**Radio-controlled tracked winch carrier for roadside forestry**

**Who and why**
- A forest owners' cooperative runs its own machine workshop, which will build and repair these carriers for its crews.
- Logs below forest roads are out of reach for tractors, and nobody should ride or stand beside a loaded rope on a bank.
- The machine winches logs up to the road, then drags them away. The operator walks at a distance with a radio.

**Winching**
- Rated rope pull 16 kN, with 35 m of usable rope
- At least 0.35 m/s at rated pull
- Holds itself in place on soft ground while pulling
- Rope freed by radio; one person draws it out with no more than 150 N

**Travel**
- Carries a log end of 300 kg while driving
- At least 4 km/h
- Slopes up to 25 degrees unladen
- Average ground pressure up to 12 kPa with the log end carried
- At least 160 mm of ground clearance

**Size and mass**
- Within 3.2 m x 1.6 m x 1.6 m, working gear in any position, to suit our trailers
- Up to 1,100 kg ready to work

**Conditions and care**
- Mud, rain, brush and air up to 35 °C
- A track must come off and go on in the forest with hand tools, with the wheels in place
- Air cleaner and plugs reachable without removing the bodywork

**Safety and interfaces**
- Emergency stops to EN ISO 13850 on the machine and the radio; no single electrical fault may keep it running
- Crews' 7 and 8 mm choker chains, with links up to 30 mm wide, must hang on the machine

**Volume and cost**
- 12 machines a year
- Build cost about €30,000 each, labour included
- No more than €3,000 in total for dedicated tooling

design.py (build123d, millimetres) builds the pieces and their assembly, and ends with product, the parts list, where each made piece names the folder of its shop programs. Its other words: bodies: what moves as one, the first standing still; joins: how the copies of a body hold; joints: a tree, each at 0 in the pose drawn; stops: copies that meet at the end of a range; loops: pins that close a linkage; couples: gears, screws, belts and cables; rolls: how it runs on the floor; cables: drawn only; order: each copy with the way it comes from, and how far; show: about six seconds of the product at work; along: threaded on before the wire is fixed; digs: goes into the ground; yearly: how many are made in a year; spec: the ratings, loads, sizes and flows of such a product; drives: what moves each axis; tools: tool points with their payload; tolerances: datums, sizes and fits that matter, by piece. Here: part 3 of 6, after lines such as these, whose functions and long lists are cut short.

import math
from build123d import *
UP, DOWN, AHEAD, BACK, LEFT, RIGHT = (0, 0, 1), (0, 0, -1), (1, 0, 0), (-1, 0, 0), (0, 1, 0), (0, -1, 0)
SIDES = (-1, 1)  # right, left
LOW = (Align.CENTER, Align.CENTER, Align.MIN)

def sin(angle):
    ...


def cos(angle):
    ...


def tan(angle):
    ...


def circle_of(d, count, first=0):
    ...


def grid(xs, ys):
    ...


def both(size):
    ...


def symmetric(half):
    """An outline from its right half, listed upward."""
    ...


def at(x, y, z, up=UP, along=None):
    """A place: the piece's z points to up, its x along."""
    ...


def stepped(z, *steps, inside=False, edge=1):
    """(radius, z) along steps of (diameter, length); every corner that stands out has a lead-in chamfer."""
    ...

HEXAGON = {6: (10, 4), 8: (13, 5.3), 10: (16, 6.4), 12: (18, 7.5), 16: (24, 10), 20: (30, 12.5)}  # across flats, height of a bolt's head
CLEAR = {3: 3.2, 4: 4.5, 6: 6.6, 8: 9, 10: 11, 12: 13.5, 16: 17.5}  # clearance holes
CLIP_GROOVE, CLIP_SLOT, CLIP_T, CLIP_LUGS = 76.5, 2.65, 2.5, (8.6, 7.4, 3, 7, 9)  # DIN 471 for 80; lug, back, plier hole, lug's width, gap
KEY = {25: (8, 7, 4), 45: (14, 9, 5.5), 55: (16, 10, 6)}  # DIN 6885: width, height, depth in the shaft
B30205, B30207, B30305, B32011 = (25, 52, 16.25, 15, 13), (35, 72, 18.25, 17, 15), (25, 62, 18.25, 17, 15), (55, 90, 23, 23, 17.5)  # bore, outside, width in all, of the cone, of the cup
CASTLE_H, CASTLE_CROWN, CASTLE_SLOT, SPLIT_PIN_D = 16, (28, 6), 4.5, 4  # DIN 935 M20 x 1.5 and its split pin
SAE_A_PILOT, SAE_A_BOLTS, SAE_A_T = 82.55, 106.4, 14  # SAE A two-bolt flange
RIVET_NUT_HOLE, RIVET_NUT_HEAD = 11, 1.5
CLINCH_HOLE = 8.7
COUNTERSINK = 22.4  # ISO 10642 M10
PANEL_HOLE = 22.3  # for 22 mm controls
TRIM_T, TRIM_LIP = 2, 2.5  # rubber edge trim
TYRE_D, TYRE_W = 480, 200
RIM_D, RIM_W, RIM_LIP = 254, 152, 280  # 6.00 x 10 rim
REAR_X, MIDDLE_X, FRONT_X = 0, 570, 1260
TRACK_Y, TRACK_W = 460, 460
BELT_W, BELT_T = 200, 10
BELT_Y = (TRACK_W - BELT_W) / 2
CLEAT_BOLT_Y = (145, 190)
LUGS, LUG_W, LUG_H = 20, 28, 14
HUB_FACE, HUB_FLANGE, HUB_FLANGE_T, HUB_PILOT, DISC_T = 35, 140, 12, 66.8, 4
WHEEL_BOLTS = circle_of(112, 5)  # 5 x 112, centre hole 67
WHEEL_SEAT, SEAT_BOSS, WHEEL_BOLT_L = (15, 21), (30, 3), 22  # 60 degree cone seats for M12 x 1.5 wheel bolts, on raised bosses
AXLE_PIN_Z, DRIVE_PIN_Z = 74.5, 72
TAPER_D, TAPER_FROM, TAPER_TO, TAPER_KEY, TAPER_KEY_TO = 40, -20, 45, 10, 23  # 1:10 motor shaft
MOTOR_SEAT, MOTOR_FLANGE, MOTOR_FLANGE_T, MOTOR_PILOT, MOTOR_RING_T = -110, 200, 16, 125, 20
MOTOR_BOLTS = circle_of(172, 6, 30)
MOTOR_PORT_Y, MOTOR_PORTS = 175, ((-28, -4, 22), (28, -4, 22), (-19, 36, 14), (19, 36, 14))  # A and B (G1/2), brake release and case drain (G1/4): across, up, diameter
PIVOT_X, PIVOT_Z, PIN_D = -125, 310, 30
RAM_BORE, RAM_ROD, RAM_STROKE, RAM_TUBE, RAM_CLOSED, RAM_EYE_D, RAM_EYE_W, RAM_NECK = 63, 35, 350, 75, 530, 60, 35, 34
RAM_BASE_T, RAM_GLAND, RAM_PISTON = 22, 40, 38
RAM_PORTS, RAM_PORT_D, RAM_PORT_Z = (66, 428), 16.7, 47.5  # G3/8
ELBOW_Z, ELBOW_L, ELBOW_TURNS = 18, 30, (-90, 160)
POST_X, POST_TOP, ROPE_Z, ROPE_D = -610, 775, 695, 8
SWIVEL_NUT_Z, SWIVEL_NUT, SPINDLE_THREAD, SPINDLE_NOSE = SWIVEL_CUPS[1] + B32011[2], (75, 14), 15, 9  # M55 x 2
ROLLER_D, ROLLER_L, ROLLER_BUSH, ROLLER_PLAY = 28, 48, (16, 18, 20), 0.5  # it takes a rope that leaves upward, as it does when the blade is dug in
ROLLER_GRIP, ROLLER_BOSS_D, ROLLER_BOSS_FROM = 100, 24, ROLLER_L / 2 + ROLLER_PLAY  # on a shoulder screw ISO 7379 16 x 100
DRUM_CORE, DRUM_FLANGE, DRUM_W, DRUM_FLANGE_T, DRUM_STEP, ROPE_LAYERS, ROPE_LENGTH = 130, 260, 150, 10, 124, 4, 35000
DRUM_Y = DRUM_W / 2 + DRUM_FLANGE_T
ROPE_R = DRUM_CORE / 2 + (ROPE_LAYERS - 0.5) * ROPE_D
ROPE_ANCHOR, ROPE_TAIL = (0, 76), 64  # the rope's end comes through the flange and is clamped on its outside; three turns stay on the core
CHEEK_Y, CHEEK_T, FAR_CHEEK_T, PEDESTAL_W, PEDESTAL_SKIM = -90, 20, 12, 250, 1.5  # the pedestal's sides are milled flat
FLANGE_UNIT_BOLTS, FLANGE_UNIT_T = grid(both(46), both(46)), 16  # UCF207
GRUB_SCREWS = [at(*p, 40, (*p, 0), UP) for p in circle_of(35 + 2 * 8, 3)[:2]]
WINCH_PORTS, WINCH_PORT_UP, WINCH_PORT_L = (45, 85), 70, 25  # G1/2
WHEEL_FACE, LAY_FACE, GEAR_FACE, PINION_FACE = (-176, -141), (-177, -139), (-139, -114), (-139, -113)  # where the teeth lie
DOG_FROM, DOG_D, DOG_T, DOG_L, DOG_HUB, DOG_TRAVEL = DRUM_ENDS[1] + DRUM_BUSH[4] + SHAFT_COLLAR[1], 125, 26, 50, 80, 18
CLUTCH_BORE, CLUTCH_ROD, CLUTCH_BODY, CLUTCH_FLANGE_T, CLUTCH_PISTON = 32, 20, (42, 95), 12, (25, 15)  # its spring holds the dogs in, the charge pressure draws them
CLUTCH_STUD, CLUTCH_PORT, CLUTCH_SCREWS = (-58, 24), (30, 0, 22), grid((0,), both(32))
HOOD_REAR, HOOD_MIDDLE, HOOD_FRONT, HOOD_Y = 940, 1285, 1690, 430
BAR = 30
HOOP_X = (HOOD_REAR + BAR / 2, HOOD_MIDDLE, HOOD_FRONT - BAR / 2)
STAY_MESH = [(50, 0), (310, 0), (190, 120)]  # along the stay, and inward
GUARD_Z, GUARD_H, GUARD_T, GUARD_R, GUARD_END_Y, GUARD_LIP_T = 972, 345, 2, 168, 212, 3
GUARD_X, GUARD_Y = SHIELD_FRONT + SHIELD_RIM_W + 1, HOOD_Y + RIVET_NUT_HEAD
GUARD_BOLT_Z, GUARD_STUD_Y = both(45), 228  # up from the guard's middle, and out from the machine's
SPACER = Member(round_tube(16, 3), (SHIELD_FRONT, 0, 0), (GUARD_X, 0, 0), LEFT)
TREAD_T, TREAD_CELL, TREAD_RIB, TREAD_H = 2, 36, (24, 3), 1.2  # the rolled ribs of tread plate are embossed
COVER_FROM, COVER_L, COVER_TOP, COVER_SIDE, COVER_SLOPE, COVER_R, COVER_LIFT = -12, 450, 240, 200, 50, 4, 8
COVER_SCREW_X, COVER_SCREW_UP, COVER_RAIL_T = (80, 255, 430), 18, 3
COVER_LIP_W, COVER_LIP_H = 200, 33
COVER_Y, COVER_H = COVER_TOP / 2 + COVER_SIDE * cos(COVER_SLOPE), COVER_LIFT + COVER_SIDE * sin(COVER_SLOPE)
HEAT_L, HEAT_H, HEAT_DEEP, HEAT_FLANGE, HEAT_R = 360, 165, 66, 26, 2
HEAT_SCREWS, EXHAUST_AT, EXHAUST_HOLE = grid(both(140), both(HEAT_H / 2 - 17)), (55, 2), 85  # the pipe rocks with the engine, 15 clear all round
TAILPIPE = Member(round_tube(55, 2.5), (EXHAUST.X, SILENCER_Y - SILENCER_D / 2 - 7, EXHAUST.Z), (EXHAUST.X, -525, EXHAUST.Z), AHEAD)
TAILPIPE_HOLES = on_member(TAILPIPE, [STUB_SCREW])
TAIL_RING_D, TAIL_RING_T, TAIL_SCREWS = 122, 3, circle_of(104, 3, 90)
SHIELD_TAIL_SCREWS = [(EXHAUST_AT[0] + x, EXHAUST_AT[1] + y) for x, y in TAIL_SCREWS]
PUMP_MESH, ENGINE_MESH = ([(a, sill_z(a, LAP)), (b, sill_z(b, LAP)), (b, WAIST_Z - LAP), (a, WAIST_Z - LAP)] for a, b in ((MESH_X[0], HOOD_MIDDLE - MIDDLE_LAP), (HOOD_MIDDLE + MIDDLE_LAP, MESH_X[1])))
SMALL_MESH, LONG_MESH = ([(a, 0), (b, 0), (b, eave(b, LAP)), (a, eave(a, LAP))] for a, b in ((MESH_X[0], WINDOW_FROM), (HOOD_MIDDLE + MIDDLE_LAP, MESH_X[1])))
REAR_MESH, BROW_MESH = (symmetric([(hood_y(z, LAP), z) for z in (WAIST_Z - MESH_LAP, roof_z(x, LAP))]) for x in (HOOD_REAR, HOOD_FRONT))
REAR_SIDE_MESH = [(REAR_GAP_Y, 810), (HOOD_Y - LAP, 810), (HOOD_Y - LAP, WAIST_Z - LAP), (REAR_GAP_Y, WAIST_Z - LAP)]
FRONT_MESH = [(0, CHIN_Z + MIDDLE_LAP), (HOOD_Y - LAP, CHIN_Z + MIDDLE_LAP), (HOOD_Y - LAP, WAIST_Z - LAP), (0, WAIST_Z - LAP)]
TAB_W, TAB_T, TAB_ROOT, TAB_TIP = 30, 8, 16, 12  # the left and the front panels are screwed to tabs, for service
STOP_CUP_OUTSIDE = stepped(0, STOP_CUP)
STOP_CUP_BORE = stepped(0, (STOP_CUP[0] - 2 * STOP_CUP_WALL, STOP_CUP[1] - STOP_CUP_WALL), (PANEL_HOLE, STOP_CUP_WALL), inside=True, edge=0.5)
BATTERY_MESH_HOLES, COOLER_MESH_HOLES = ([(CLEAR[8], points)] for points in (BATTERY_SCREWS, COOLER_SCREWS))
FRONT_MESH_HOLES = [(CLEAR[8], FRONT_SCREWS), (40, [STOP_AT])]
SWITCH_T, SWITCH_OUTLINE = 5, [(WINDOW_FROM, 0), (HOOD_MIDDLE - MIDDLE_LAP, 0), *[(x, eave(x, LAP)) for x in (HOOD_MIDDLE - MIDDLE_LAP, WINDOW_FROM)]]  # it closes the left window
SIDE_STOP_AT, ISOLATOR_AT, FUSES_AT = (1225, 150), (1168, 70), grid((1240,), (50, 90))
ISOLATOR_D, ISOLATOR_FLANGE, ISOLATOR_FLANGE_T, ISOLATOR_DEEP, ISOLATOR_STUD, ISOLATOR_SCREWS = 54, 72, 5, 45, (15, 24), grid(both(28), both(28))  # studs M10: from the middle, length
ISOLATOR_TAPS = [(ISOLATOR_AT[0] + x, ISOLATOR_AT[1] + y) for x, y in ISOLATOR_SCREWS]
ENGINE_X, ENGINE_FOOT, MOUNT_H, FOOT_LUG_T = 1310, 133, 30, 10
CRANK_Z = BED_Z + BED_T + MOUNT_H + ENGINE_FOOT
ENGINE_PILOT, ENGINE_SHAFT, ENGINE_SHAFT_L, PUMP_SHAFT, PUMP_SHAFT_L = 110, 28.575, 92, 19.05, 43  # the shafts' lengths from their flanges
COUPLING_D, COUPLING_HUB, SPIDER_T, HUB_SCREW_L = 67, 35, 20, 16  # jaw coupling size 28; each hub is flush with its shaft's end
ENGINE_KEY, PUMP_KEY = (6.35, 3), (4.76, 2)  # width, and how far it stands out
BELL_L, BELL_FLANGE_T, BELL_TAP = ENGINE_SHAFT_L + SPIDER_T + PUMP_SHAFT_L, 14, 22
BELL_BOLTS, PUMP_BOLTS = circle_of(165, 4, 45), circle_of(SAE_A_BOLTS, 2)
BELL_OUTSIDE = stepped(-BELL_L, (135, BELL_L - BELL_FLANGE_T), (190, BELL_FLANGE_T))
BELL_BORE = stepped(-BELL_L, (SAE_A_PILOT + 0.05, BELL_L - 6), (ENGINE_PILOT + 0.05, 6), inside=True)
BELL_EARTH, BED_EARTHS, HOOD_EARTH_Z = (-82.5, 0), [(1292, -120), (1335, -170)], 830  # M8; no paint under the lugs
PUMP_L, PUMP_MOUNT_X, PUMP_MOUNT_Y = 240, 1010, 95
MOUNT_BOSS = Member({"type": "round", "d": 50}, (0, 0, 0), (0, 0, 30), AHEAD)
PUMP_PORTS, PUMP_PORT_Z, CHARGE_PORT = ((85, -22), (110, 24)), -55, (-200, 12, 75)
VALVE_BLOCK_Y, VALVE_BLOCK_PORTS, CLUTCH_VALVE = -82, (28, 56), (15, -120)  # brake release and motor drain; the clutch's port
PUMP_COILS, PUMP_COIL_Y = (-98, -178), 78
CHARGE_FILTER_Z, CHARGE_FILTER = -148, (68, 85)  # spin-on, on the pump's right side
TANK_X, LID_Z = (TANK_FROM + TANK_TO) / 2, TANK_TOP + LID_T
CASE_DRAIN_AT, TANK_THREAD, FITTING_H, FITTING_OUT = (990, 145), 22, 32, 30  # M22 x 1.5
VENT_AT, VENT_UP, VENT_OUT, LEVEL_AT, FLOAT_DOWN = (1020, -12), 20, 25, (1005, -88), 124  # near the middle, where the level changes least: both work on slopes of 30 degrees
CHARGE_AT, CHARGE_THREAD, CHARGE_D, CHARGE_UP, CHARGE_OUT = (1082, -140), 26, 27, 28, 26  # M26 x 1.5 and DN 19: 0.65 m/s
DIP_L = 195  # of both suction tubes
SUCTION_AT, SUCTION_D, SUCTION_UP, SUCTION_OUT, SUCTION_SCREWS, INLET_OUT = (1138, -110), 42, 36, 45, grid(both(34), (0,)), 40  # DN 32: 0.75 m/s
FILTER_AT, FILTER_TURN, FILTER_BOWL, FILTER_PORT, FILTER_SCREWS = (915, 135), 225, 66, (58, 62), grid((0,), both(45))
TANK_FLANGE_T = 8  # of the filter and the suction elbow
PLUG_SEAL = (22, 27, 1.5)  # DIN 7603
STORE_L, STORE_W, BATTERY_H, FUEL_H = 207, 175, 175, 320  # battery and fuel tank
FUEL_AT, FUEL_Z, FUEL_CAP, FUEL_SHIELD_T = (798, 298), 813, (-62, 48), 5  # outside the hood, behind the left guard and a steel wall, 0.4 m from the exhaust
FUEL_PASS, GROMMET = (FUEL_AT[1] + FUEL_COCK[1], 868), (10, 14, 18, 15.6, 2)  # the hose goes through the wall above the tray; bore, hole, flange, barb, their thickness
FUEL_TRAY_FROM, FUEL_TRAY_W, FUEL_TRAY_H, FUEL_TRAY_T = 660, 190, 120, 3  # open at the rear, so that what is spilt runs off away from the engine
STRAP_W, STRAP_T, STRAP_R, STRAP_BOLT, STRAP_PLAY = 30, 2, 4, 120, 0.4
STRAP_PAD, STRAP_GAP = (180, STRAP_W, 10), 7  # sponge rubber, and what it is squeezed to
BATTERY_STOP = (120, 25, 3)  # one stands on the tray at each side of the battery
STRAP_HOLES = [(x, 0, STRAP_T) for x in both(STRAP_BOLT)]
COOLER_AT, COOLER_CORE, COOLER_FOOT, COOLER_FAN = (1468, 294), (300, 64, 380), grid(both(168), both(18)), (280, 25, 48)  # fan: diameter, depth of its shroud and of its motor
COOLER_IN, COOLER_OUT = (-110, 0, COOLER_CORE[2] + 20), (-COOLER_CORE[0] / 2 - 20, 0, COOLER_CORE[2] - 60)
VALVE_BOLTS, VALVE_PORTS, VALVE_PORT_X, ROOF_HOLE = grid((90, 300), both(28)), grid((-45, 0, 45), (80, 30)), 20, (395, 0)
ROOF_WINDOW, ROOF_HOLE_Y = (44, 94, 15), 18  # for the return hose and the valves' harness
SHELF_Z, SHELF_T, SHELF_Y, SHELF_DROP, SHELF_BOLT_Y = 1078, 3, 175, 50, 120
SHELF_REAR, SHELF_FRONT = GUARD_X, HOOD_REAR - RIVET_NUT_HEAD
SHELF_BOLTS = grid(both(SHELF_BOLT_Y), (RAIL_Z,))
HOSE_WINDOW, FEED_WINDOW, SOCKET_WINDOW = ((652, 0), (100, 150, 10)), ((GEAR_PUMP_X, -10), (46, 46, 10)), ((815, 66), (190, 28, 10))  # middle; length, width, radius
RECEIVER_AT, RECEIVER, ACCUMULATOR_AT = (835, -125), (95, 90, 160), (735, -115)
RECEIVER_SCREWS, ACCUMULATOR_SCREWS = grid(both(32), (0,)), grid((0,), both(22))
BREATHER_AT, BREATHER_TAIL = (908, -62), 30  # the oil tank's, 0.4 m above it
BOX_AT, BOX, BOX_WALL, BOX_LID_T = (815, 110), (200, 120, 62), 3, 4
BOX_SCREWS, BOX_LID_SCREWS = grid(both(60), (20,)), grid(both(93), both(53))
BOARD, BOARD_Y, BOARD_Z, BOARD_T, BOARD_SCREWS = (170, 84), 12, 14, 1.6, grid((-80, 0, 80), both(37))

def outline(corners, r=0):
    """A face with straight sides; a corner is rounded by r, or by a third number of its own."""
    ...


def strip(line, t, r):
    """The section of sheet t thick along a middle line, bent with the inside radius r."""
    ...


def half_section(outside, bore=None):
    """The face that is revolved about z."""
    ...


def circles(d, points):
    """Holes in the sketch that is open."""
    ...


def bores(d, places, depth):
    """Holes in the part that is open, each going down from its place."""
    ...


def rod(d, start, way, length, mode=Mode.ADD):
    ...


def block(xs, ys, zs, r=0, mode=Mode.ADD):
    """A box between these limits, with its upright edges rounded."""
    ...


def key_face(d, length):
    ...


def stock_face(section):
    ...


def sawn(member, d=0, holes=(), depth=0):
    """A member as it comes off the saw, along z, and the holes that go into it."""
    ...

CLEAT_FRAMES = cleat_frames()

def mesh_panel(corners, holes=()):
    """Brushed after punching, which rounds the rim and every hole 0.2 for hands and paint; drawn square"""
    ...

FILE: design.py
def make_battery_mesh():
    return mesh_panel(PUMP_MESH, BATTERY_MESH_HOLES)


def make_cooler_mesh():
    return mesh_panel(ENGINE_MESH, COOLER_MESH_HOLES)


def make_brow_mesh():
    return mesh_panel(BROW_MESH)


def make_small_mesh():
    return mesh_panel(SMALL_MESH)


def make_long_mesh():
    return mesh_panel(LONG_MESH)


def make_rear_mesh():
    return mesh_panel(REAR_MESH)


def make_rear_side_mesh():
    return mesh_panel(REAR_SIDE_MESH)


def make_front_mesh():
    return mesh_panel(FRONT_MESH, FRONT_MESH_HOLES)


def make_stay_mesh():
    return mesh_panel(STAY_MESH)


def make_stop_cup():
    with BuildPart() as cup:
        revolve(half_section(STOP_CUP_OUTSIDE, STOP_CUP_BORE), Axis.Z)
    return cup.part


def make_switch_panel():
    with BuildPart() as panel:
        with BuildSketch():
            add(outline(SWITCH_OUTLINE, 3))
            circles(PANEL_HOLE, [SIDE_STOP_AT, *FUSES_AT])
            circles(ISOLATOR_D + 1, [ISOLATOR_AT])
            circles(4, ISOLATOR_TAPS)
        extrude(amount=SWITCH_T)
    return panel.part


def make_fuel_shield():
    with BuildPart() as shield:
        with BuildSketch():
            add(outline(REAR_SIDE_MESH, 3))
            circles(GROMMET[1], [FUEL_PASS])
        extrude(amount=FUEL_SHIELD_T)
    return shield.part


def make_fuel_tray():
    """About the foot of the tank."""
    y, z = (FUEL_TRAY_W - FUEL_TRAY_T) / 2, -FUEL_TRAY_T / 2
    with BuildPart() as tray:
        section = strip(symmetric([(y, FUEL_TRAY_H), (y, z)]), FUEL_TRAY_T, 4)
        extrude(Plane.YZ.offset(FUEL_TRAY_FROM - FUEL_AT[0]) * section, HOOD_REAR - FUEL_SHIELD_T - FUEL_TRAY_FROM, AHEAD)
        bores(CLEAR[8], grid(both(STRAP_BOLT), (0,)), FUEL_TRAY_T)
    return tray.part


def make_panel_tab():
    with BuildPart() as tab:
        with BuildSketch():
            add(outline(symmetric([(TAB_W / 2, -TAB_ROOT, 0), (TAB_W / 2, TAB_TIP)]), 8))
            circles(8, [(0, 0)])
        extrude(amount=TAB_T)
    return tab.part


def tread_ribs(length, width, keep_off=()):
    """(x, y, angle) of the ribs on a face of tread plate, about its middle: pairs that lie crosswise by turns."""
    step, ribs = TREAD_CELL * cos(45), []
    for i, j in grid(range(-12, 13), range(-6, 7)):
        angle = 45 if i % 2 else -45
        for side in SIDES if (i + j) % 2 == 0 else ():
            x, y = i * step - side * TREAD_CELL / 5 * sin(angle), j * step + side * TREAD_CELL / 5 * cos(angle)
            if abs(x) < length / 2 - 18 and abs(y) < width / 2 - 26 and all(math.dist((x, y), p) > r + 18 for p, r in keep_off):
                ribs.append((x, y, angle))
    return ribs


def emboss(faces):
    """Raises ribs on the part that is open; each face lies on the sheet's outside."""
    length, width = (size + 2 * TREAD_H for size in TREAD_RIB)
    rib = Rot(90, 0, 0) * Pos(-length / 2, 0, -width / 2) * Solid.make_wedge(length, TREAD_H, width, TREAD_H, TREAD_H, length - TREAD_H, width - TREAD_H)
    for z, mode in ((0, Mode.ADD), (-TREAD_T, Mode.SUBTRACT)):
        add([face * Location((x, y, z), angle) * rib for face, ribs in faces for x, y, angle in ribs], mode=mode)


def cover_side(s, x, up, out=0):
    """A place on the valve cover's sloping side, from the middle of its sheet."""
    normal = Vector(0, s * sin(COVER_SLOPE), cos(COVER_SLOPE))
    return at(*(Vector(x, s * (COVER_Y - up * cos(COVER_SLOPE)), COVER_LIFT + up * sin(COVER_SLOPE)) + normal * out), normal)


def cover_faces():
    """(place, ribs) for each face of the valve cover."""
    screws = {s: [((x - COVER_L / 2, s * (COVER_SIDE / 2 - COVER_SCREW_UP)), 8) for x in COVER_SCREW_X] for s in SIDES}
    sides = [(cover_side(s, COVER_L / 2, COVER_SIDE / 2, TREAD_T / 2), tread_ribs(COVER_L, COVER_SIDE, screws[s])) for s in SIDES]
    return [(at(COVER_L / 2, 0, COVER_H + TREAD_T / 2), tread_ribs(COVER_L, COVER_TOP)), *sides]


COVER_SCREWS = [cover_side(s, x, COVER_SCREW_UP, TREAD_T / 2) for s in SIDES for x in COVER_SCREW_X]


def make_valve_cover():
    with BuildPart() as cover:
        extrude(Plane.YZ * strip(symmetric([(COVER_Y, COVER_LIFT), (COVER_TOP / 2, COVER_H)]), TREAD_T, COVER_R), COVER_L, AHEAD)
        lip = strip([(COVER_R, COVER_H), (-COVER_R - TREAD_T / 2, COVER_H), (-COVER_R - TREAD_T / 2, COVER_H - COVER_LIP_H)], TREAD_T, COVER_R)
        extrude(Plane.XZ * lip, COVER_LIP_W / 2, LEFT, both=True)
        bores(CLEAR[6], COVER_SCREWS, TREAD_T)
        emboss(cover_faces())
    return cover.part


COVER_RAIL_HOLES = [cover_side(1, x - sum(COVER_SCREW_X) / 3, COVER_SCREW_UP, -TREAD_T / 2) for x in COVER_SCREW_X]


def make_cover_rail():
    top = cover_side(1, 0, 2 * COVER_SCREW_UP, -(TREAD_T + COVER_RAIL_T) / 2).position
    knee = top.Y + (top.Z - COVER_RAIL_T / 2) / tan(COVER_SLOPE)
    with BuildPart() as rail:
        extrude(Plane.YZ * strip([(top.Y, top.Z), (knee, COVER_RAIL_T / 2), (knee + 20, COVER_RAIL_T / 2)], COVER_RAIL_T, 4), (COVER_SCREW_X[-1] - COVER_SCREW_X[0]) / 2 + 15, AHEAD, both=True)
        bores(CLINCH_HOLE, COVER_RAIL_HOLES, COVER_RAIL_T)
    return rail.part


def heat_shield_faces():
    return [(at(0, 0, HEAT_DEEP), tread_ribs(HEAT_L, HEAT_H, [(EXHAUST_AT, TAIL_RING_D / 2 - 3)]))]


def make_heat_shield():
    y, z = (HEAT_H - TREAD_T) / 2, TREAD_T / 2
    with BuildPart() as shield:
        extrude(Plane.YZ * strip(symmetric([(y - HEAT_FLANGE, z), (y, z), (y, HEAT_DEEP - z)]), TREAD_T, HEAT_R), HEAT_L / 2, AHEAD, both=True)
        bores(EXHAUST_HOLE, [(*EXHAUST_AT, HEAT_DEEP)], TREAD_T)
        bores(CLINCH_HOLE, [(*p, TREAD_T) for p in HEAT_SCREWS] + [(*p, HEAT_DEEP) for p in SHIELD_TAIL_SCREWS], TREAD_T)
        emboss(heat_shield_faces())
    return shield.part


def make_tailpipe():
    return sawn(TAILPIPE, CLEAR[8], TAILPIPE_HOLES, 5)


def make_tail_ring():
    with BuildPart() as ring:
        with BuildSketch():
            Circle(TAIL_RING_D / 2)
            circles(EXHAUST_HOLE, [(0, 0)])
            circles(CLEAR[6], TAIL_SCREWS)
        extrude(amount=TAIL_RING_T)
    return ring.part


def make_side_guard():
    """The left one, about its middle height; turned over, it is the right one."""
    x, y = GUARD_X + GUARD_T / 2, GUARD_Y + GUARD_T / 2
    with BuildPart() as guard:
        extrude(strip([(HOOD_REAR + BAR, y), (x, y), (x, GUARD_END_Y)], GUARD_T, GUARD_R), GUARD_H / 2, UP, both=True)
        bores(CLEAR[8], [*[at(HOOP_X[0], GUARD_Y + GUARD_T, z, LEFT) for z in GUARD_BOLT_Z], at(GUARD_X, GUARD_STUD_Y, 0, BACK)], GUARD_T)
    return guard.part


def make_guard_lip():
    x, y = GUARD_X + 12, GUARD_Y - 12
    with BuildPart() as lip:
        extrude(strip([(HOOD_REAR - 12, y), (x, y), (x, GUARD_END_Y + 15)], 44, GUARD_R - 32), GUARD_LIP_T, UP)
    return lip.part


def make_spacer():
    return sawn(SPACER)


def make_shelf():
    rear, front, z = SHELF_REAR + SHELF_T / 2, SHELF_FRONT - SHELF_T / 2, SHELF_Z - SHELF_T / 2
    on_top = lambda centre, points: [(centre[0] + x, centre[1] + y, SHELF_Z) for x, y in points]
    with BuildPart() as shelf:
        extrude(Plane.XZ * strip([(rear, SHELF_Z - SHELF_DROP), (rear, z), (front, z), (front, SHELF_Z - SHELF_DROP)], SHELF_T, 4), SHELF_Y, LEFT, both=True)
        with BuildSketch(Plane.XY.offset(SHELF_Z)):
            for middle, sizes in (HOSE_WINDOW, FEED_WINDOW, SOCKET_WINDOW):
                with Locations(middle):
                    RectangleRounded(*sizes)
        extrude(amount=-SHELF_T, mode=Mode.SUBTRACT)
        bores(CLEAR[8], [at(x, y, z, AHEAD) for x in (SHELF_REAR + SHELF_T, SHELF_FRONT) for y, z in SHELF_BOLTS], SHELF_T)
        bores(CLEAR[6], on_top(RECEIVER_AT, RECEIVER_SCREWS) + on_top(ACCUMULATOR_AT, ACCUMULATOR_SCREWS) + on_top(BOX_AT, BOX_SCREWS), SHELF_T)
        bores(PANEL_HOLE, [(*p, SHELF_Z) for p in (RECEIVER_AT, BREATHER_AT)], SHELF_T)
    return shelf.part


# ---------------------------------------------------------------- power pack and controls


def make_bell_housing():
    with BuildPart() as bell:
        revolve(half_section(BELL_OUTSIDE, BELL_BORE), Axis.Z)
        bores(CLEAR[10], [(*p, 0) for p in BELL_BOLTS], BELL_FLANGE_T)
        bores(10, [at(*p, -BELL_L, DOWN) for p in PUMP_BOLTS], BELL_TAP)
        bores(8, [(*BELL_EARTH, 0)], BELL_FLANGE_T)
    return bell.part


def strap_line(height):
    x, z = STORE_L / 2 + STRAP_PLAY + STRAP_T / 2, STRAP_T / 2
    return symmetric([(STRAP_BOLT + 12, z), (x, z), (x, height + STRAP_GAP + z)])


def strap(height):
    with BuildPart() as band:
        extrude(Plane.XZ * strip(strap_line(height), STRAP_T, STRAP_R), STRAP_W / 2, LEFT, both=True)
        bores(CLEAR[8], STRAP_HOLES, STRAP_T)
    return band.part


def make_battery_strap():
    return strap(BATTERY_H)


def make_battery_stop():
    with BuildPart() as stop:
        with BuildSketch():
            add(outline(symmetric([(BATTERY_STOP[0] / 2, 0, 0), (BATTERY_STOP[0] / 2, BATTERY_STOP[1])]), 5))
        extrude(amount=BATTERY_STOP[2])
    return stop.part


def make_fuel_strap():
    return strap(FUEL_H)


def make_driver_board():
    with BuildPart() as board:
        with BuildSketch():
            Rectangle(*BOARD)
            circles(CLEAR[3], BOARD_SCREWS)
        extrude(amount=BOARD_T)
    return board.part


# ---------------------------------------------------------------- bought: fasteners, bearings and seals


def shank(d, length):
    revolve(half_section([(d / 2 - 0.6, -length), (d / 2, 0.6 - length), (d / 2, 0)]), Axis.Z)


def hexagon(flats, start, height, mode=Mode.ADD):
    corner = flats / 2 / cos(30)
    extrude(Plane.XY.offset(start) * outline(circle_of(2 * corner, 6)), height, UP, mode=mode)


def make_hex_bolt(d, length):
    with BuildPart() as bolt:
        shank(d, length)
        hexagon(HEXAGON[d][0], 0, HEXAGON[d][1])
    return bolt.part


def make_cap_screw(d, length, head, key):
    with BuildPart() as screw:
        shank(d, length)
        Cylinder(head / 2, d, align=LOW)
        hexagon(key, 0.45 * d, d, Mode.SUBTRACT)
    return screw.part


def make_button_screw(d, length, head, height, key):
    with BuildPart() as screw:
        shank(d, length)
        revolve(half_section([(head / 2, 0), (head / 2, 0.4 * height, 0.2 * d), (0.26 * head, height)]), Axis.Z)
        hexagon(key, 0.4 * height, height, Mode.SUBTRACT)
    return screw.part


def make_shoulder_screw():
    """ISO 7379, from under its head."""
    with BuildPart() as screw:
        revolve(half_section(stepped(-ROLLER_GRIP - 18, (12, 14), (9.6, 4), (ROLLER_BUSH[0] - 0.04, ROLLER_GRIP), (24, 10), edge=0.5)), Axis.Z)
        hexagon(8, 3.4, 10, Mode.SUBTRACT)
    return screw.part


def make_countersunk_screw(d, length):
    with BuildPart() as screw:
        shank(d, length)
        revolve(half_section([(d / 2, (d - COUNTERSINK) / 2), (COUNTERSINK / 2, 0)]), Axis.Z)
        hexagon(0.6 * d, -0.4 * d, d, Mode.SUBTRACT)
    return screw.part


def make_nut(d, height, collar=0, flats=0):
    flats = flats or HEXAGON[d][0]
    with BuildPart() as nut:
        hexagon(flats, 0, height)
        if collar:
            revolve(half_section([(0.47 * flats, height), (0.4 * flats, height + collar)]), Axis.Z)
        Cylinder(d / 2, height + collar, align=LOW, mode=Mode.SUBTRACT)
    return nut.part


def make_ring(bore, d, length):
    with BuildPart() as ring:
        Cylinder(d / 2, length, align=LOW)
        Cylinder(bore / 2, length, align=LOW, mode=Mode.SUBTRACT)
    return ring.part


def make_dowel(d, length):
    with BuildPart() as pin:
        revolve(half_section(stepped(0, (d, length), edge=0.8)), Axis.Z)
    return pin.part


def make_threaded_rod(d, length):
    with BuildPart() as stud:
        shank(d, length)
    return stud.part


def make_grub_screw(d, length):
    with BuildPart() as screw:
        shank(d, length)
        hexagon(d / 2, -length / 2, length, Mode.SUBTRACT)
    return screw.part


def make_castle_nut():
    with BuildPart() as nut:
        hexagon(HEXAGON[20][0], 0, CASTLE_H)
        rod(CASTLE_CROWN[0], (0, 0, CASTLE_H), UP, CASTLE_CROWN[1])
        with Locations(*[Location((0, 0, CASTLE_H), angle) for angle in (0, 60, 120)]):
            Box(2 * CASTLE_CROWN[0], CASTLE_SLOT, CASTLE_CROWN[1], align=LOW, mode=Mode.SUBTRACT)
        rod(20, (0, 0, 0), UP, CASTLE_H + CASTLE_CROWN[1], Mode.SUBTRACT)
    return nut.part


def make_split_pin():
    """It lies along x, its legs opened round the nut's crown."""
    r, wire = CASTLE_CROWN[0] / 2 + 0.2, 0.46 * SPLIT_PIN_D
    with BuildPart() as pin:
        rod(2 * wire, (-r - 1.5, 0, 0), AHEAD, 2 * r + 1.5 + wire)
        with Locations((-r - 3.8, 0)):
            Cylinder(3.7, 2 * wire)
            Cylinder(3.7 - wire, 2 * wire, mode=Mode.SUBTRACT)
        block((r, r + wire), both(7), both(wire - 0.2))
    return pin.part


def make_wheel_bolt():
    """From the wide end of its cone."""
    with BuildPart() as bolt:
        shank(12, WHEEL_BOLT_L)
        revolve(half_section([(7, (7 - WHEEL_SEAT[1] / 2) / tan(30)), (WHEEL_SEAT[1] / 2, 0), (WHEEL_SEAT[1] / 2, 3)]), Axis.Z)
        hexagon(17, 3, 13)
    return bolt.part


def make_swivel_nut():
    d, height = SWIVEL_NUT
    with BuildPart() as nut:
        revolve(half_section([(d / 2 - 4, 0), (d / 2, 2.5), (d / 2, height)], [(B32011[0] / 2, 0), (B32011[0] / 2, height)]), Axis.Z)
        with PolarLocations(d / 2, 4):
            Box(6, 7, height, align=LOW, mode=Mode.SUBTRACT)
    return nut.part


def make_drain_plug():
    with BuildPart() as plug:
        shank(TANK_THREAD, 14)
        Cylinder(PLUG_SEAL[1] / 2, 4, align=LOW)
        hexagon(10, -3.5, 8, Mode.SUBTRACT)
    return plug.part


def make_rivet_nut():
    with BuildPart() as nut:
        revolve(half_section([(5.45, -16.5), (5.45, 0), (8, 0), (8, RIVET_NUT_HEAD)], [(4, -16.5), (4, -8.5), (4.5, -8.5), (4.5, RIVET_NUT_HEAD)]), Axis.Z)
    return nut.part


def make_clinch_nut():
    with BuildPart() as nut:
        revolve(half_section([(CLINCH_HOLE / 2, -0.9), (CLINCH_HOLE / 2, 0), (5.5, 0), (5.5, 4)], [(3, -0.9), (3, 4)]), Axis.Z)
    return nut.part


def make_circlip():
    inner, (lug, back, hole, wide, gap) = CLIP_GROOVE / 2, CLIP_LUGS
    across = (gap + wide) / 2
    with BuildPart() as ring:
        with BuildSketch() as flat:
            with Locations((0, 0.2 * back)):
                Circle(inner + 0.8 * back)
            with Locations(*grid(both(across), (-0.6 * inner,))):
                Rectangle(wide, inner + lug, align=(Align.CENTER, Align.MAX))
            Circle(inner + lug, mode=Mode.INTERSECT)
            Circle(inner, mode=Mode.SUBTRACT)
            Rectangle(gap, inner + 2 * lug, align=(Align.CENTER, Align.MAX), mode=Mode.SUBTRACT)
            fillet(flat.vertices(), 0.15 * back)
            circles(hole, grid(both(across), (-math.sqrt((inner + lug - hole) ** 2 - across**2),)))
        extrude(amount=CLIP_T)
    return ring.part


def make_key(d, length):
    with BuildPart() as key:
        extrude(key_face(d, length), KEY[d][1], UP)
    return key.part


def make_flanged_bush(bore, d, length, flange, thick):
    with BuildPart() as bush:
        revolve(half_section([(d / 2 - 0.4, thick - length), (d / 2, thick - length + 1), (d / 2, 0), (flange / 2, 0), (flange / 2, thick)], [(bore / 2, thick - length), (bore / 2, thick)]), Axis.Z)
    return bush.part


def race(bore, d):
    return bore + 0.32 * (d - bore)


def ball_track(bore, d, width, play, mode):
    """The ring that the balls sweep."""
    with Locations((0, 0, width / 2)):
        Torus((bore + d) / 4, 0.15 * (d - bore) + play, mode=mode)


def make_inner_ring(bore, d, width):
    with BuildPart() as ring:
        revolve(half_section([(race(bore, d) / 2, z) for z in (0, width)], stepped(0, (bore, width), inside=True, edge=0.6)), Axis.Z)
        ball_track(bore, d, width, 0.15, Mode.SUBTRACT)
    return ring.part


def make_outer_ring(bore, d, width):
    """With its balls and seals."""
    inner, land = race(bore, d) / 2 + 0.05, d / 2 - 0.14 * (d - bore)
    with BuildPart() as ring:
        revolve(half_section([(land, 0.5), (land, 0), *stepped(0, (d, width), edge=0.6), (land, width), (land, width - 0.5)], [(inner, 0.5), (inner, width - 0.5)]), Axis.Z)
        ball_track(bore, d, width, 0, Mode.ADD)
    return ring.part


def cup_radius(bore, d, z):
    return 0.39 * d + 0.05 * bore + z * tan(14)


def make_bearing_cup(bore, d, width, cone, cup):
    with BuildPart() as ring:
        revolve(half_section(stepped(0, (d, cup), edge=0.6), [(cup_radius(bore, d, z) - 1.5, z) for z in (0, cup)]), Axis.Z)
    return ring.part


def make_bearing_cone(bore, d, width, cone, cup):
    """With its rollers in their cage."""
    low, high, rib = width - 0.87 * cone, width - 0.19 * cone, bore / 2 + 0.24 * (d - bore)
    with BuildPart() as ring:
        rollers = [(cup_radius(bore, d, z) - 1.55, z) for z in (low, high)]
        revolve(half_section([(rib - 3, width - cone), (rib - 3, low), *rollers, (rib, high), (rib, width)], stepped(width - cone, (bore, cone), inside=True, edge=0.6)), Axis.Z)
    return ring.part


def make_shaft_seal(bore, d, width):
    r, room = bore / 2, (d - bore) / 2
    case = [(r + a * room, b * width) for a, b in ((0.93, 0), (1, 0.1), (1, 0.9), (0.93, 1), (0.72, 1), (0.72, 0.28))]
    lips = [(r + a * width, b * width) for a, b in ((0.32, 0.28), (0.36, 0.95), (0.23, 0.95), (0, 0.72), (0.2, 0.28), (0, 0.1), (0, 0.04), (0.22, 0))]
    with BuildPart() as seal:
        revolve(Plane.XZ * outline(case + lips), Axis.Z)
    return seal.part

def make_edge_trim(window, t):
    """Round a window in sheet t thick, whose top is z = 0."""
    with BuildPart() as trim:
        with BuildSketch(Plane.XY.offset(-t)):
            RectangleRounded(*window)
        extrude(amount=t)
        with BuildSketch(Plane.XY, Plane.XY.offset(-t - TRIM_T)):
            RectangleRounded(window[0] + 2 * TRIM_LIP, window[1] + 2 * TRIM_LIP, window[2] + TRIM_LIP)
        extrude(amount=TRIM_T)
        with BuildSketch(Plane.XY.offset(-t - TRIM_T)):
            RectangleRounded(window[0] - 2 * TRIM_T, window[1] - 2 * TRIM_T, window[2] - TRIM_T)
        extrude(amount=t + 2 * TRIM_T, mode=Mode.SUBTRACT)
    return trim.part


def make_grommet(t):
    """In sheet t thick, whose top is z = 0."""
    bore, hole, flange, barb, lip = GROMMET
    with BuildPart() as grommet:
        revolve(half_section(stepped(-t - lip, (flange, lip), (hole, t), (barb, lip), edge=0.5), stepped(-t - lip, (bore, t + 2 * lip), inside=True, edge=0.5)), Axis.Z)
    return grommet.part


def make_grease_cap():
    r = B30205[1] / 2 + 0.02  # as driven in: it is sold 0.3 larger and springs
    with BuildPart() as cap:
        revolve(half_section([(r, -5), (r, 0), (r + 2, 0), (r + 2, 2), (r, 2), (r, 28, 8)]), Axis.Z)
        revolve(half_section([(r - 1.5, -5), (r - 1.5, 26.5, 6.5)]), Axis.Z, mode=Mode.SUBTRACT)
    return cap.part


def make_flange_unit():
    with BuildPart() as housing:
        block(both(58.5), both(58.5), (0, FLANGE_UNIT_T), 12.5)
        revolve(half_section([(44, FLANGE_UNIT_T), (41, 34)]), Axis.Z)
        rod(7, (0, 0, 26), LEFT, 52)
        rod(46.2, (0, 0, 0), UP, 34, Mode.SUBTRACT)
        bores(14, [(*p, FLANGE_UNIT_T) for p in FLANGE_UNIT_BOLTS], FLANGE_UNIT_T)
    return housing.part


def make_flange_unit_ring():
    with BuildPart() as ring:
        revolve(half_section([(23.05, 1.5), (23.05, 34.2), (25.5, 34.2), (25.5, 46)], [(17.5, 1.5), (17.5, 46)]), Axis.Z)
        bores(8, GRUB_SCREWS, 10)
    return ring.part


# ---------------------------------------------------------------- bought: wheels, belts and rope


def make_rim():
    r, w = RIM_D / 2 - 1.5, RIM_W / 2 + 1.5
    with BuildPart() as rim:
        barrel = [(RIM_LIP / 2 - 2, -w - 9), (RIM_LIP / 2 - 4, -w), (r, -w), (r, -48), (r - 15, -38), (r - 15, 20), (r, 38), (r, w), (RIM_LIP / 2 - 4, w), (RIM_LIP / 2 - 2, w + 9)]
        revolve(Plane.XZ * strip(barrel, 3, 0), Axis.Z)
        z = HUB_FACE + DISC_T / 2
        revolve(Plane.XZ * strip([(33.5, z), (76, z), (88, z + 14), (102, z + 14), (112, z + 5), (r, z + 12)], DISC_T, 4), Axis.Z)
        with Locations(*[(*p, HUB_FACE + DISC_T) for p in WHEEL_BOLTS]):
            Cylinder(SEAT_BOSS[0] / 2, SEAT_BOSS[1], align=LOW)
        with Locations(*[(*p, HUB_FACE + DISC_T + SEAT_BOSS[1]) for p in WHEEL_BOLTS]):
            CounterSinkHole(WHEEL_SEAT[0] / 2, WHEEL_SEAT[1] / 2, DISC_T + SEAT_BOSS[1], 60)
        rod(9, (0, -95, z + 14), UP, 24)  # the valve
        revolve(Rot(0, 0, -115) * (Plane.XZ * outline([(84, z + 8), (88, z + 8), (88, z + 40), (84, z + 40)])), Axis.Z, 50)  # and its guard
    return rim.part


def carcass(crown):
    r, w = RIM_D / 2, RIM_W / 2
    outside = [(r, w - 14, 0), (r, w, 0), (RIM_LIP / 2 + 1, w, 0), (RIM_LIP / 2 + 6, w + 14, 8), (185, TYRE_W / 2 + 1, 60), (crown, TYRE_W / 2 - 7, 24)]
    room = [(212, w + 8, 18), (165, w + 10, 15), (r + 14, w - 14, 0)]
    mirrored = lambda points: [(x, -z, radius) for x, z, radius in reversed(points)]
    return Plane.XZ * outline(outside + mirrored(outside) + mirrored(room) + room)


def make_ribbed_tyre():
    with BuildPart() as tyre:
        revolve(carcass(TYRE_D / 2), Axis.Z)
        for z in (*both(17), *both(48)):
            revolve(half_section([(TYRE_D, z - 3), (TYRE_D, z + 3)], [(TYRE_D / 2 - 7, z - 3), (TYRE_D / 2 - 7, z + 3)]), Axis.Z, mode=Mode.SUBTRACT)
    return tyre.part


def make_lug_tyre():
    r, w = TYRE_D / 2, TYRE_W / 2 + 2
    lug = Plane.XZ * outline([(r - LUG_H - 4, -6), (r + 2, -6), (r + 2, w, 16), (190, w), (178, w - 8), (r - LUG_H - 4, w - 14)])
    with BuildPart() as tyre:
        revolve(carcass(r - LUG_H), Axis.Z)
        with PolarLocations(0, LUGS):
            add([Solid.extrude(Rot(0, 0, turn) * Rot(flip, 0, 0) * Pos(0, -LUG_W / 2) * lug.face(), Vector(-sin(turn), cos(turn), 0) * LUG_W * cos(flip)) for turn, flip in ((0, 0), (180 / LUGS, 180))])
        Cylinder(r, 2 * TYRE_W, mode=Mode.INTERSECT)
    return tyre.part


def make_track_belt():
    """About the rear axle; turned over, the outer belt is the inner one."""
    span = FRONT_X - REAR_X
    with BuildPart() as belt:
        with BuildSketch():
            with Locations((span / 2, 0)):
                SlotCenterToCenter(span, TYRE_D + 2 * BELT_T)
                SlotCenterToCenter(span, TYRE_D, mode=Mode.SUBTRACT)
        extrude(amount=BELT_W / 2, both=True)
        rod(BELT_T + 2, (-TYRE_D / 2 - BELT_T / 2 - 2, 0, -BELT_W / 2), UP, BELT_W)  # the splice's hinge
        bores(CLEAR[8], [at(p.X + n.X * BELT_T, p.Z + n.Z * BELT_T, y - BELT_Y, (n.X, n.Z, 0), UP) for p, n in CLEAT_FRAMES for y in CLEAT_BOLT_Y], 2 * BELT_T)
    return belt.part


def make_rope_coil():
    turns = int(DRUM_W / ROPE_D)
    with BuildPart() as coil:
        with BuildSketch(Plane.XZ):
            Polygon(*[(r, z) for r, z in ((DRUM_CORE / 2, -DRUM_W / 2), (ROPE_R, -DRUM_W / 2), (ROPE_R, DRUM_W / 2), (DRUM_CORE / 2, DRUM_W / 2))], align=None)
            with Locations((ROPE_R, 0)), GridLocations(0, DRUM_W / turns, 1, turns):
                Circle(ROPE_D / 2)
        revolve(axis=Axis.Z)
        x, y = ROPE_ANCHOR
        with BuildLine() as tail:
            FilletPolyline((x, y, DRUM_W / 2 - ROPE_D), (x, y, DRUM_Y + ROPE_D / 2), (x + ROPE_TAIL, y, DRUM_Y + ROPE_D / 2), radius=5)
        sweep(Plane(tail.line @ 0) * stock_face({"type": "round", "d": ROPE_D}), tail.line)
    return coil.part


def make_rope_end():
    """The swaged sleeve that the chokers' sliders stop against."""
    with BuildPart() as sleeve:
        revolve(half_section([(9, -48), (12, -42), (12, -12), (7, 0)]), Axis.Z)
    return sleeve.part


# ---------------------------------------------------------------- bought: hydraulics


def ram_eye(x, way):
    rod(RAM_EYE_D, (x, -RAM_EYE_W / 2, 0), LEFT, RAM_EYE_W)
    block(sorted((x, x + way * RAM_NECK)), both(RAM_EYE_W / 2), both(0.4 * RAM_EYE_D))
    rod(PIN_D + 0.2, (x, -RAM_EYE_W / 2, 0), LEFT, RAM_EYE_W, Mode.SUBTRACT)


def make_ram_barrel():
    floor, room = RAM_NECK + RAM_BASE_T, RAM_PISTON + RAM_STROKE
    with BuildPart() as barrel:
        rod(RAM_TUBE, (RAM_NECK, 0, 0), AHEAD, RAM_BASE_T + room + RAM_GLAND)
        chamfer(barrel.edges().filter_by(GeomType.CIRCLE), 2)
        for x in RAM_PORTS:
            rod(RAM_PORT_D + 8, (x, 0, 0), UP, RAM_PORT_Z)
        bores(RAM_PORT_D, [(x, 0, RAM_PORT_Z) for x in RAM_PORTS], 12)
        rod(RAM_BORE, (floor, 0, 0), AHEAD, room, Mode.SUBTRACT)
        rod(RAM_ROD + 0.1, (floor + room, 0, 0), AHEAD, RAM_GLAND, Mode.SUBTRACT)
        ram_eye(0, 1)
    return barrel.part


def make_ram_rod():
    tail = RAM_NECK + RAM_BASE_T
    with BuildPart() as ram:
        rod(RAM_BORE - 0.1, (tail, 0, 0), AHEAD, RAM_PISTON)
        rod(RAM_ROD, (tail, 0, 0), AHEAD, RAM_CLOSED - RAM_NECK + 2 - tail)
        ram_eye(RAM_CLOSED, -1)
    return ram.part


def make_port_elbow():
    with BuildPart() as elbow:
        shank(RAM_PORT_D, 10)
        hexagon(22, 0, 7)
        block(both(9), both(9), (7, ELBOW_Z + 9), 3)
        rod(16, (0, 0, ELBOW_Z), AHEAD, ELBOW_L)
    return elbow.part


def make_wheel_motor():
    """In a wheel's coordinates: port cover, brake and gerotor behind the flange, the bearing nose before it."""
    port_z, face = MOTOR_PORT_Y - TRACK_Y, MOTOR_SEAT + MOTOR_FLANGE_T
    with BuildPart() as motor:
        body = [(112, 28), (120, 45), (114, 3), (120, 59), (MOTOR_PILOT, 10), (MOTOR_FLANGE, MOTOR_FLANGE_T), (125, 34), (95, 35)]
        revolve(half_section(stepped(MOTOR_SEAT - 145, *body)), Axis.Z)
        for x, y, d in MOTOR_PORTS:
            rod(d, (x, y, port_z), UP, 31)
        revolve(half_section([(35.05, -170.1), (35.05, -129.9), (22.55, -129.9), (22.55, -25)]), Axis.Z, mode=Mode.SUBTRACT)
        bores(CLEAR[12], [(*p, face) for p in MOTOR_BOLTS], MOTOR_FLANGE_T)
    return motor.part


def make_wheel_motor_shaft():
    end = TAPER_TO - 2
    with BuildPart() as shaft:
        revolve(half_section([(35, -170), (35, -130), (22.5, -130), (22.5, TAPER_FROM - 3), (TAPER_D / 2, TAPER_FROM - 3), (TAPER_D / 2, TAPER_FROM), (TAPER_D / 2 - (end - TAPER_FROM) / 20, end), (10, end), (10, 79), (9, 80)]), Axis.Z)
        block((0, TAPER_KEY_TO - 0.3), both(TAPER_KEY / 2), (TAPER_FROM + 5, end - 5))
        bores(SPLIT_PIN_D, [at(10, 0, DRIVE_PIN_Z, AHEAD)], 20)
    return shaft.part


def oval_flange(z, bolt):
    extrude(Plane.XY.offset(z) * outline([(-76, 0, 14), (0, -60, 46), (76, 0, 14), (0, 60, 46)]), SAE_A_T, UP)
    for x in both(SAE_A_BOLTS / 2):
        rod(26, (x, 0, z), UP, SAE_A_T)
    bores(bolt, [(x, 0, z + SAE_A_T) for x in both(SAE_A_BOLTS / 2)], SAE_A_T)


def make_winch_motor():
    """Its flange seats on z = 0, its shaft points down, its ports lie to -y."""
    with BuildPart() as motor:
        oval_flange(0, CLEAR[12])
        rod(SAE_A_PILOT, (0, 0, 0), DOWN, 6)
        block(both(41), both(46), (SAE_A_T, 110), 26)
        rod(84, (0, 0, 110), UP, 60)  # the brake
        block(both(25), (-58, -40), (25, 100), 4)
        for z in WINCH_PORTS:
            rod(18, (0, -50, z), RIGHT, 30)
            rod(18, (0, -WINCH_PORT_UP, z), BACK, WINCH_PORT_L)
        revolve(half_section([(15.05, -6), (15.05, 39.9), (25.05, 39.9), (25.05, 80.1)]), Axis.Z, mode=Mode.SUBTRACT)
    return motor.part


def make_winch_motor_shaft():
    """In the machine's y."""
    (end, shoulder), (width, height, depth) = PINION_FACE, KEY[25]
    with BuildPart() as shaft:
        revolve(half_section([(12.5, end + 1), (12.5, shoulder), (15, shoulder), (15, CHEEK_Y + 40), (25, CHEEK_Y + 40), (25, CHEEK_Y + 80)]), Axis.Z)
        block((0, 12.5 + height - depth), both(width / 2), (end + 3, shoulder - 2))
        rod(8, (0, 0, end + 1), UP, 18, Mode.SUBTRACT)
    return shaft.part


def make_clutch_cylinder():
    """Its flange seats on z = 0 and its rod comes out downward; the end switch is at the top."""
    with BuildPart() as barrel:
        with BuildSketch():
            SlotCenterToCenter(2 * CLUTCH_SCREWS[1][1] - 18, CLUTCH_BODY[0], rotation=90)
            circles(CLEAR[8], CLUTCH_SCREWS)
        extrude(amount=CLUTCH_FLANGE_T)
        rod(CLUTCH_BODY[0], (0, 0, 0), UP, CLUTCH_BODY[1])
        rod(14, CLUTCH_PORT, BACK, 12)
        rod(12, (0, 0, CLUTCH_BODY[1]), UP, 15)
        rod(CLUTCH_BORE, (0, 0, CLUTCH_PISTON[0]), UP, CLUTCH_PISTON[1] + DOG_TRAVEL, Mode.SUBTRACT)
        rod(CLUTCH_ROD + 0.1, (0, 0, 0), UP, CLUTCH_PISTON[0], Mode.SUBTRACT)
    return barrel.part


def make_clutch_rod():
    (tip, stud), (piston, length) = CLUTCH_STUD, CLUTCH_PISTON
    with BuildPart() as ram:
        revolve(half_section(stepped(tip, (12, stud), (CLUTCH_ROD, piston - tip - stud), (CLUTCH_BORE - 0.1, length), edge=0.5)), Axis.Z)
    return ram.part


def make_tandem_pump():
    """Its flange seats on z = 0 and y is up: two swashplate sections, their solenoids, and the charge pump with its filter."""
    foot, lug = LID_Z + MOUNT_BOSS.length + MOUNT_H - CRANK_Z, PUMP_MOUNT_X - ENGINE_X + BELL_L
    with BuildPart() as pump:
        oval_flange(-SAE_A_T, CLEAR[10])
        rod(SAE_A_PILOT, (0, 0, 0), UP, 6)
        block(both(34), both(44), (-PUMP_L, -SAE_A_T), 25)
        block(both(68), both(50), (-PUMP_L, 20 - PUMP_L), 20)
        for z in PUMP_COILS:
            block(both(60), both(60), (z - 38, z + 38), 18)
            block(both(25), (55, 98), (z - 22, z + 22), 4)
            rod(34, (-70, PUMP_COIL_Y, z), AHEAD, 140)
        for s in SIDES:
            for x, y in PUMP_PORTS:
                block(sorted((0, s * (x + 13))), (y - 13, y + 13), (PUMP_PORT_Z - 55, PUMP_PORT_Z - 25), 4)
                rod(22, (s * x, y, PUMP_PORT_Z - 25), UP, 25)
            rod(16 if s > 0 else CHARGE_D, (0, CHARGE_PORT[1], CHARGE_PORT[0]), (s, 0, 0), CHARGE_PORT[2])  # case drain, and the charge pump's inlet
        rod(CHARGE_FILTER[0] - 10, (0, 0, CHARGE_FILTER_Z), BACK, 66)
        rod(CHARGE_FILTER[0], (-66, 0, CHARGE_FILTER_Z), BACK, CHARGE_FILTER[1])
        block(both(70), (VALVE_BLOCK_Y - 14, -55), (PUMP_PORT_Z - 55, PUMP_PORT_Z - 10), 4)  # valves for the brakes and the clutch
        for s, x in grid(SIDES, VALVE_BLOCK_PORTS):
            rod(14, (s * x, VALVE_BLOCK_Y, PUMP_PORT_Z - 10), UP, 10)
        rod(14, (CLUTCH_VALVE[0], VALVE_BLOCK_Y, CLUTCH_VALVE[1]), UP, 10)
        block((44, PUMP_MOUNT_Y + 25), (foot, foot + FOOT_LUG_T), (lug - 22, lug + 22))
        block((44, 58), (foot, -40), (lug - 22, lug + 22))
        bores(CLEAR[10], [at(PUMP_MOUNT_Y, foot + FOOT_LUG_T, lug, LEFT)], FOOT_LUG_T)
        bores(10, [at(*p, -PUMP_L, DOWN) for p in PUMP_BOLTS], 19)
        rod(SAE_A_PILOT + 0.05, (0, 0, -PUMP_L), UP, 7, Mode.SUBTRACT)
        revolve(half_section([(30.05, -120.1), (30.05, -69.9), (12.55, -69.9), (12.55, 6)]), Axis.Z, mode=Mode.SUBTRACT)
    return pump.part


def make_pump_shaft():
    shoulder = PUMP_SHAFT_L - COUPLING_HUB
    with BuildPart() as shaft:
        revolve(half_section([(30, -120), (30, -70), (12.5, -70), (12.5, shoulder), (PUMP_SHAFT / 2, shoulder), (PUMP_SHAFT / 2, PUMP_SHAFT_L)]), Axis.Z)
        block((0, PUMP_SHAFT / 2 + PUMP_KEY[1]), both(PUMP_KEY[0] / 2), (shoulder + 2, PUMP_SHAFT_L - 2))
    return shaft.part


def make_gear_pump():
    with BuildPart() as pump:
        oval_flange(-SAE_A_T, CLEAR[10])
        rod(SAE_A_PILOT, (0, 0, 0), UP, 6)
        block(both(34), both(44), (-88, -SAE_A_T), 20)
        rod(SUCTION_D + 4, (0, 0, -45), BACK, INLET_OUT)
        rod(22, (0, 0, -45), LEFT, 70)
    return pump.part


def make_valve_bank():
    """On the roof: port plate with the relief valve, the winch's and the blade's section with their coils, end plate with the return."""
    with BuildPart() as bank:
        block((50, 110), both(68), (0, 100), 6)
        block((110, 350), both(42), (0, 95), 4)
        for x in (170, 270):
            rod(44, (x, -112, 55), LEFT, 224)
            for y in both(85):
                block((x - 14, x + 14), (y - 14, y + 14), (70, 102), 3)
        rod(24, (270, 0, 95), UP, 35)  # the relief on the blade's lowering port
        for y, z in VALVE_PORTS:
            rod(22, (VALVE_PORT_X, y, z), AHEAD, 32)
        rod(24, (350, -ROOF_HOLE_Y, 50), AHEAD, ROOF_HOLE[0] - 338)
        rod(22, (ROOF_HOLE[0], -ROOF_HOLE_Y, 15), UP, 40)
        bores(8, [at(*p, 0, DOWN) for p in VALVE_BOLTS], 16)
    return bank.part


def tank_neck(thread=TANK_THREAD):
    """With its bonded seal."""
    shank(thread, 12)
    hexagon(thread + 5, 0, 10)


def make_tank_fitting():
    with BuildPart() as fitting:
        tank_neck()
        block(both(11), both(11), (10, FITTING_H + 11), 4)
        rod(18, (0, 0, FITTING_H), AHEAD, FITTING_OUT)
        rod(19, (0, 0, -12), DOWN, 150)  # dip tube
    return fitting.part


def make_charge_fitting():
    with BuildPart() as fitting:
        tank_neck(CHARGE_THREAD)
        block(both(15), both(15), (10, CHARGE_UP + 15), 6)
        rod(CHARGE_D, (0, 0, CHARGE_UP), RIGHT, CHARGE_OUT)
        rod(23, (0, 0, -12), DOWN, DIP_L - 12)  # dip tube with strainer
    return fitting.part


def make_vent_elbow():
    with BuildPart() as elbow:
        tank_neck()
        block(both(8), both(8), (10, VENT_UP + 8), 3)
        rod(10, (0, 0, VENT_UP), BACK, VENT_OUT)
    return elbow.part


def make_breather():
    with BuildPart() as breather:
        tank_neck()
        revolve(half_section([(19, 10), (19, 40, 5)]), Axis.Z)
        rod(10, (0, 0, 0), DOWN, BREATHER_TAIL)
    return breather.part


def make_suction_fitting():
    with BuildPart() as elbow:
        with BuildSketch():
            SlotOverall(92, SUCTION_D + 16)
            circles(CLEAR[8], SUCTION_SCREWS)
        extrude(amount=TANK_FLANGE_T)
        block(both(23), both(23), (TANK_FLANGE_T, SUCTION_UP + 23), 12)
        rod(SUCTION_D, (0, 0, SUCTION_UP), RIGHT, SUCTION_OUT)
        rod(SUCTION_D, (0, 0, 0), DOWN, DIP_L)  # dip tube with strainer
    return elbow.part


def make_return_filter():
    """Its bowl hangs in the tank; a sealed cap, with its dipstick, shuts the filler."""
    out, up = FILTER_PORT
    with BuildPart() as canister:
        with BuildSketch():
            SlotOverall(114, 76, rotation=90)
            circles(CLEAR[8], FILTER_SCREWS)
        extrude(amount=TANK_FLANGE_T)
        revolve(half_section([(33, TANK_FLANGE_T), (33, 50), (35, 50), (35, 70, 4), (22, 70), (22, 105, 5)]), Axis.Z)
        block((30, out + 13), both(13), (14, 42), 4)
        rod(22, (out, 0, 42), UP, up - 42)
        rod(FILTER_BOWL, (0, 0, 0), DOWN, 150)
    return canister.part


def make_level_switch():
    with BuildPart() as switch:
        tank_neck()
        rod(18, (0, 0, 10), UP, FITTING_H - 10)
        rod(8, (0, 0, -12), DOWN, FLOAT_DOWN + 4)
        rod(18, (0, 0, 11 - FLOAT_DOWN), DOWN, 22)
    return switch.part


def make_oil_cooler():
    (length, width, height), (fan, shroud, motor) = COOLER_CORE, COOLER_FAN
    with BuildPart() as cooler:
        block(both(COOLER_FOOT[-1][0] + 14), both(width / 2), (0, 3), 4)
        block(both(length / 2), both(width / 2), (3, height), 3)
        for z in range(44, height - 40, 16):
            block(both(length / 2 - 12), (width / 2 - 6, width), (z, z + 9), mode=Mode.SUBTRACT)
        rod(fan, (0, -width / 2, height / 2), RIGHT, shroud)
        rod(100, (0, -width / 2, height / 2), RIGHT, motor)
        rod(24, COOLER_IN, DOWN, 20)
        rod(24, COOLER_OUT, AHEAD, 20)
        bores(CLEAR[8], [(*p, 3) for p in COOLER_FOOT], 3)
    return cooler.part


def make_accumulator():
    with BuildPart() as vessel:
        block(both(22), both(32), (0, 30), 4)
        revolve(half_section([(12, 30), (12, 40), (47, 40, 34), (47, 135, 44)]), Axis.Z)
        rod(12, (0, 0, 15), LEFT, 45)
        bores(6, [at(*p, 0, DOWN) for p in ACCUMULATOR_SCREWS], 12)
    return vessel.part
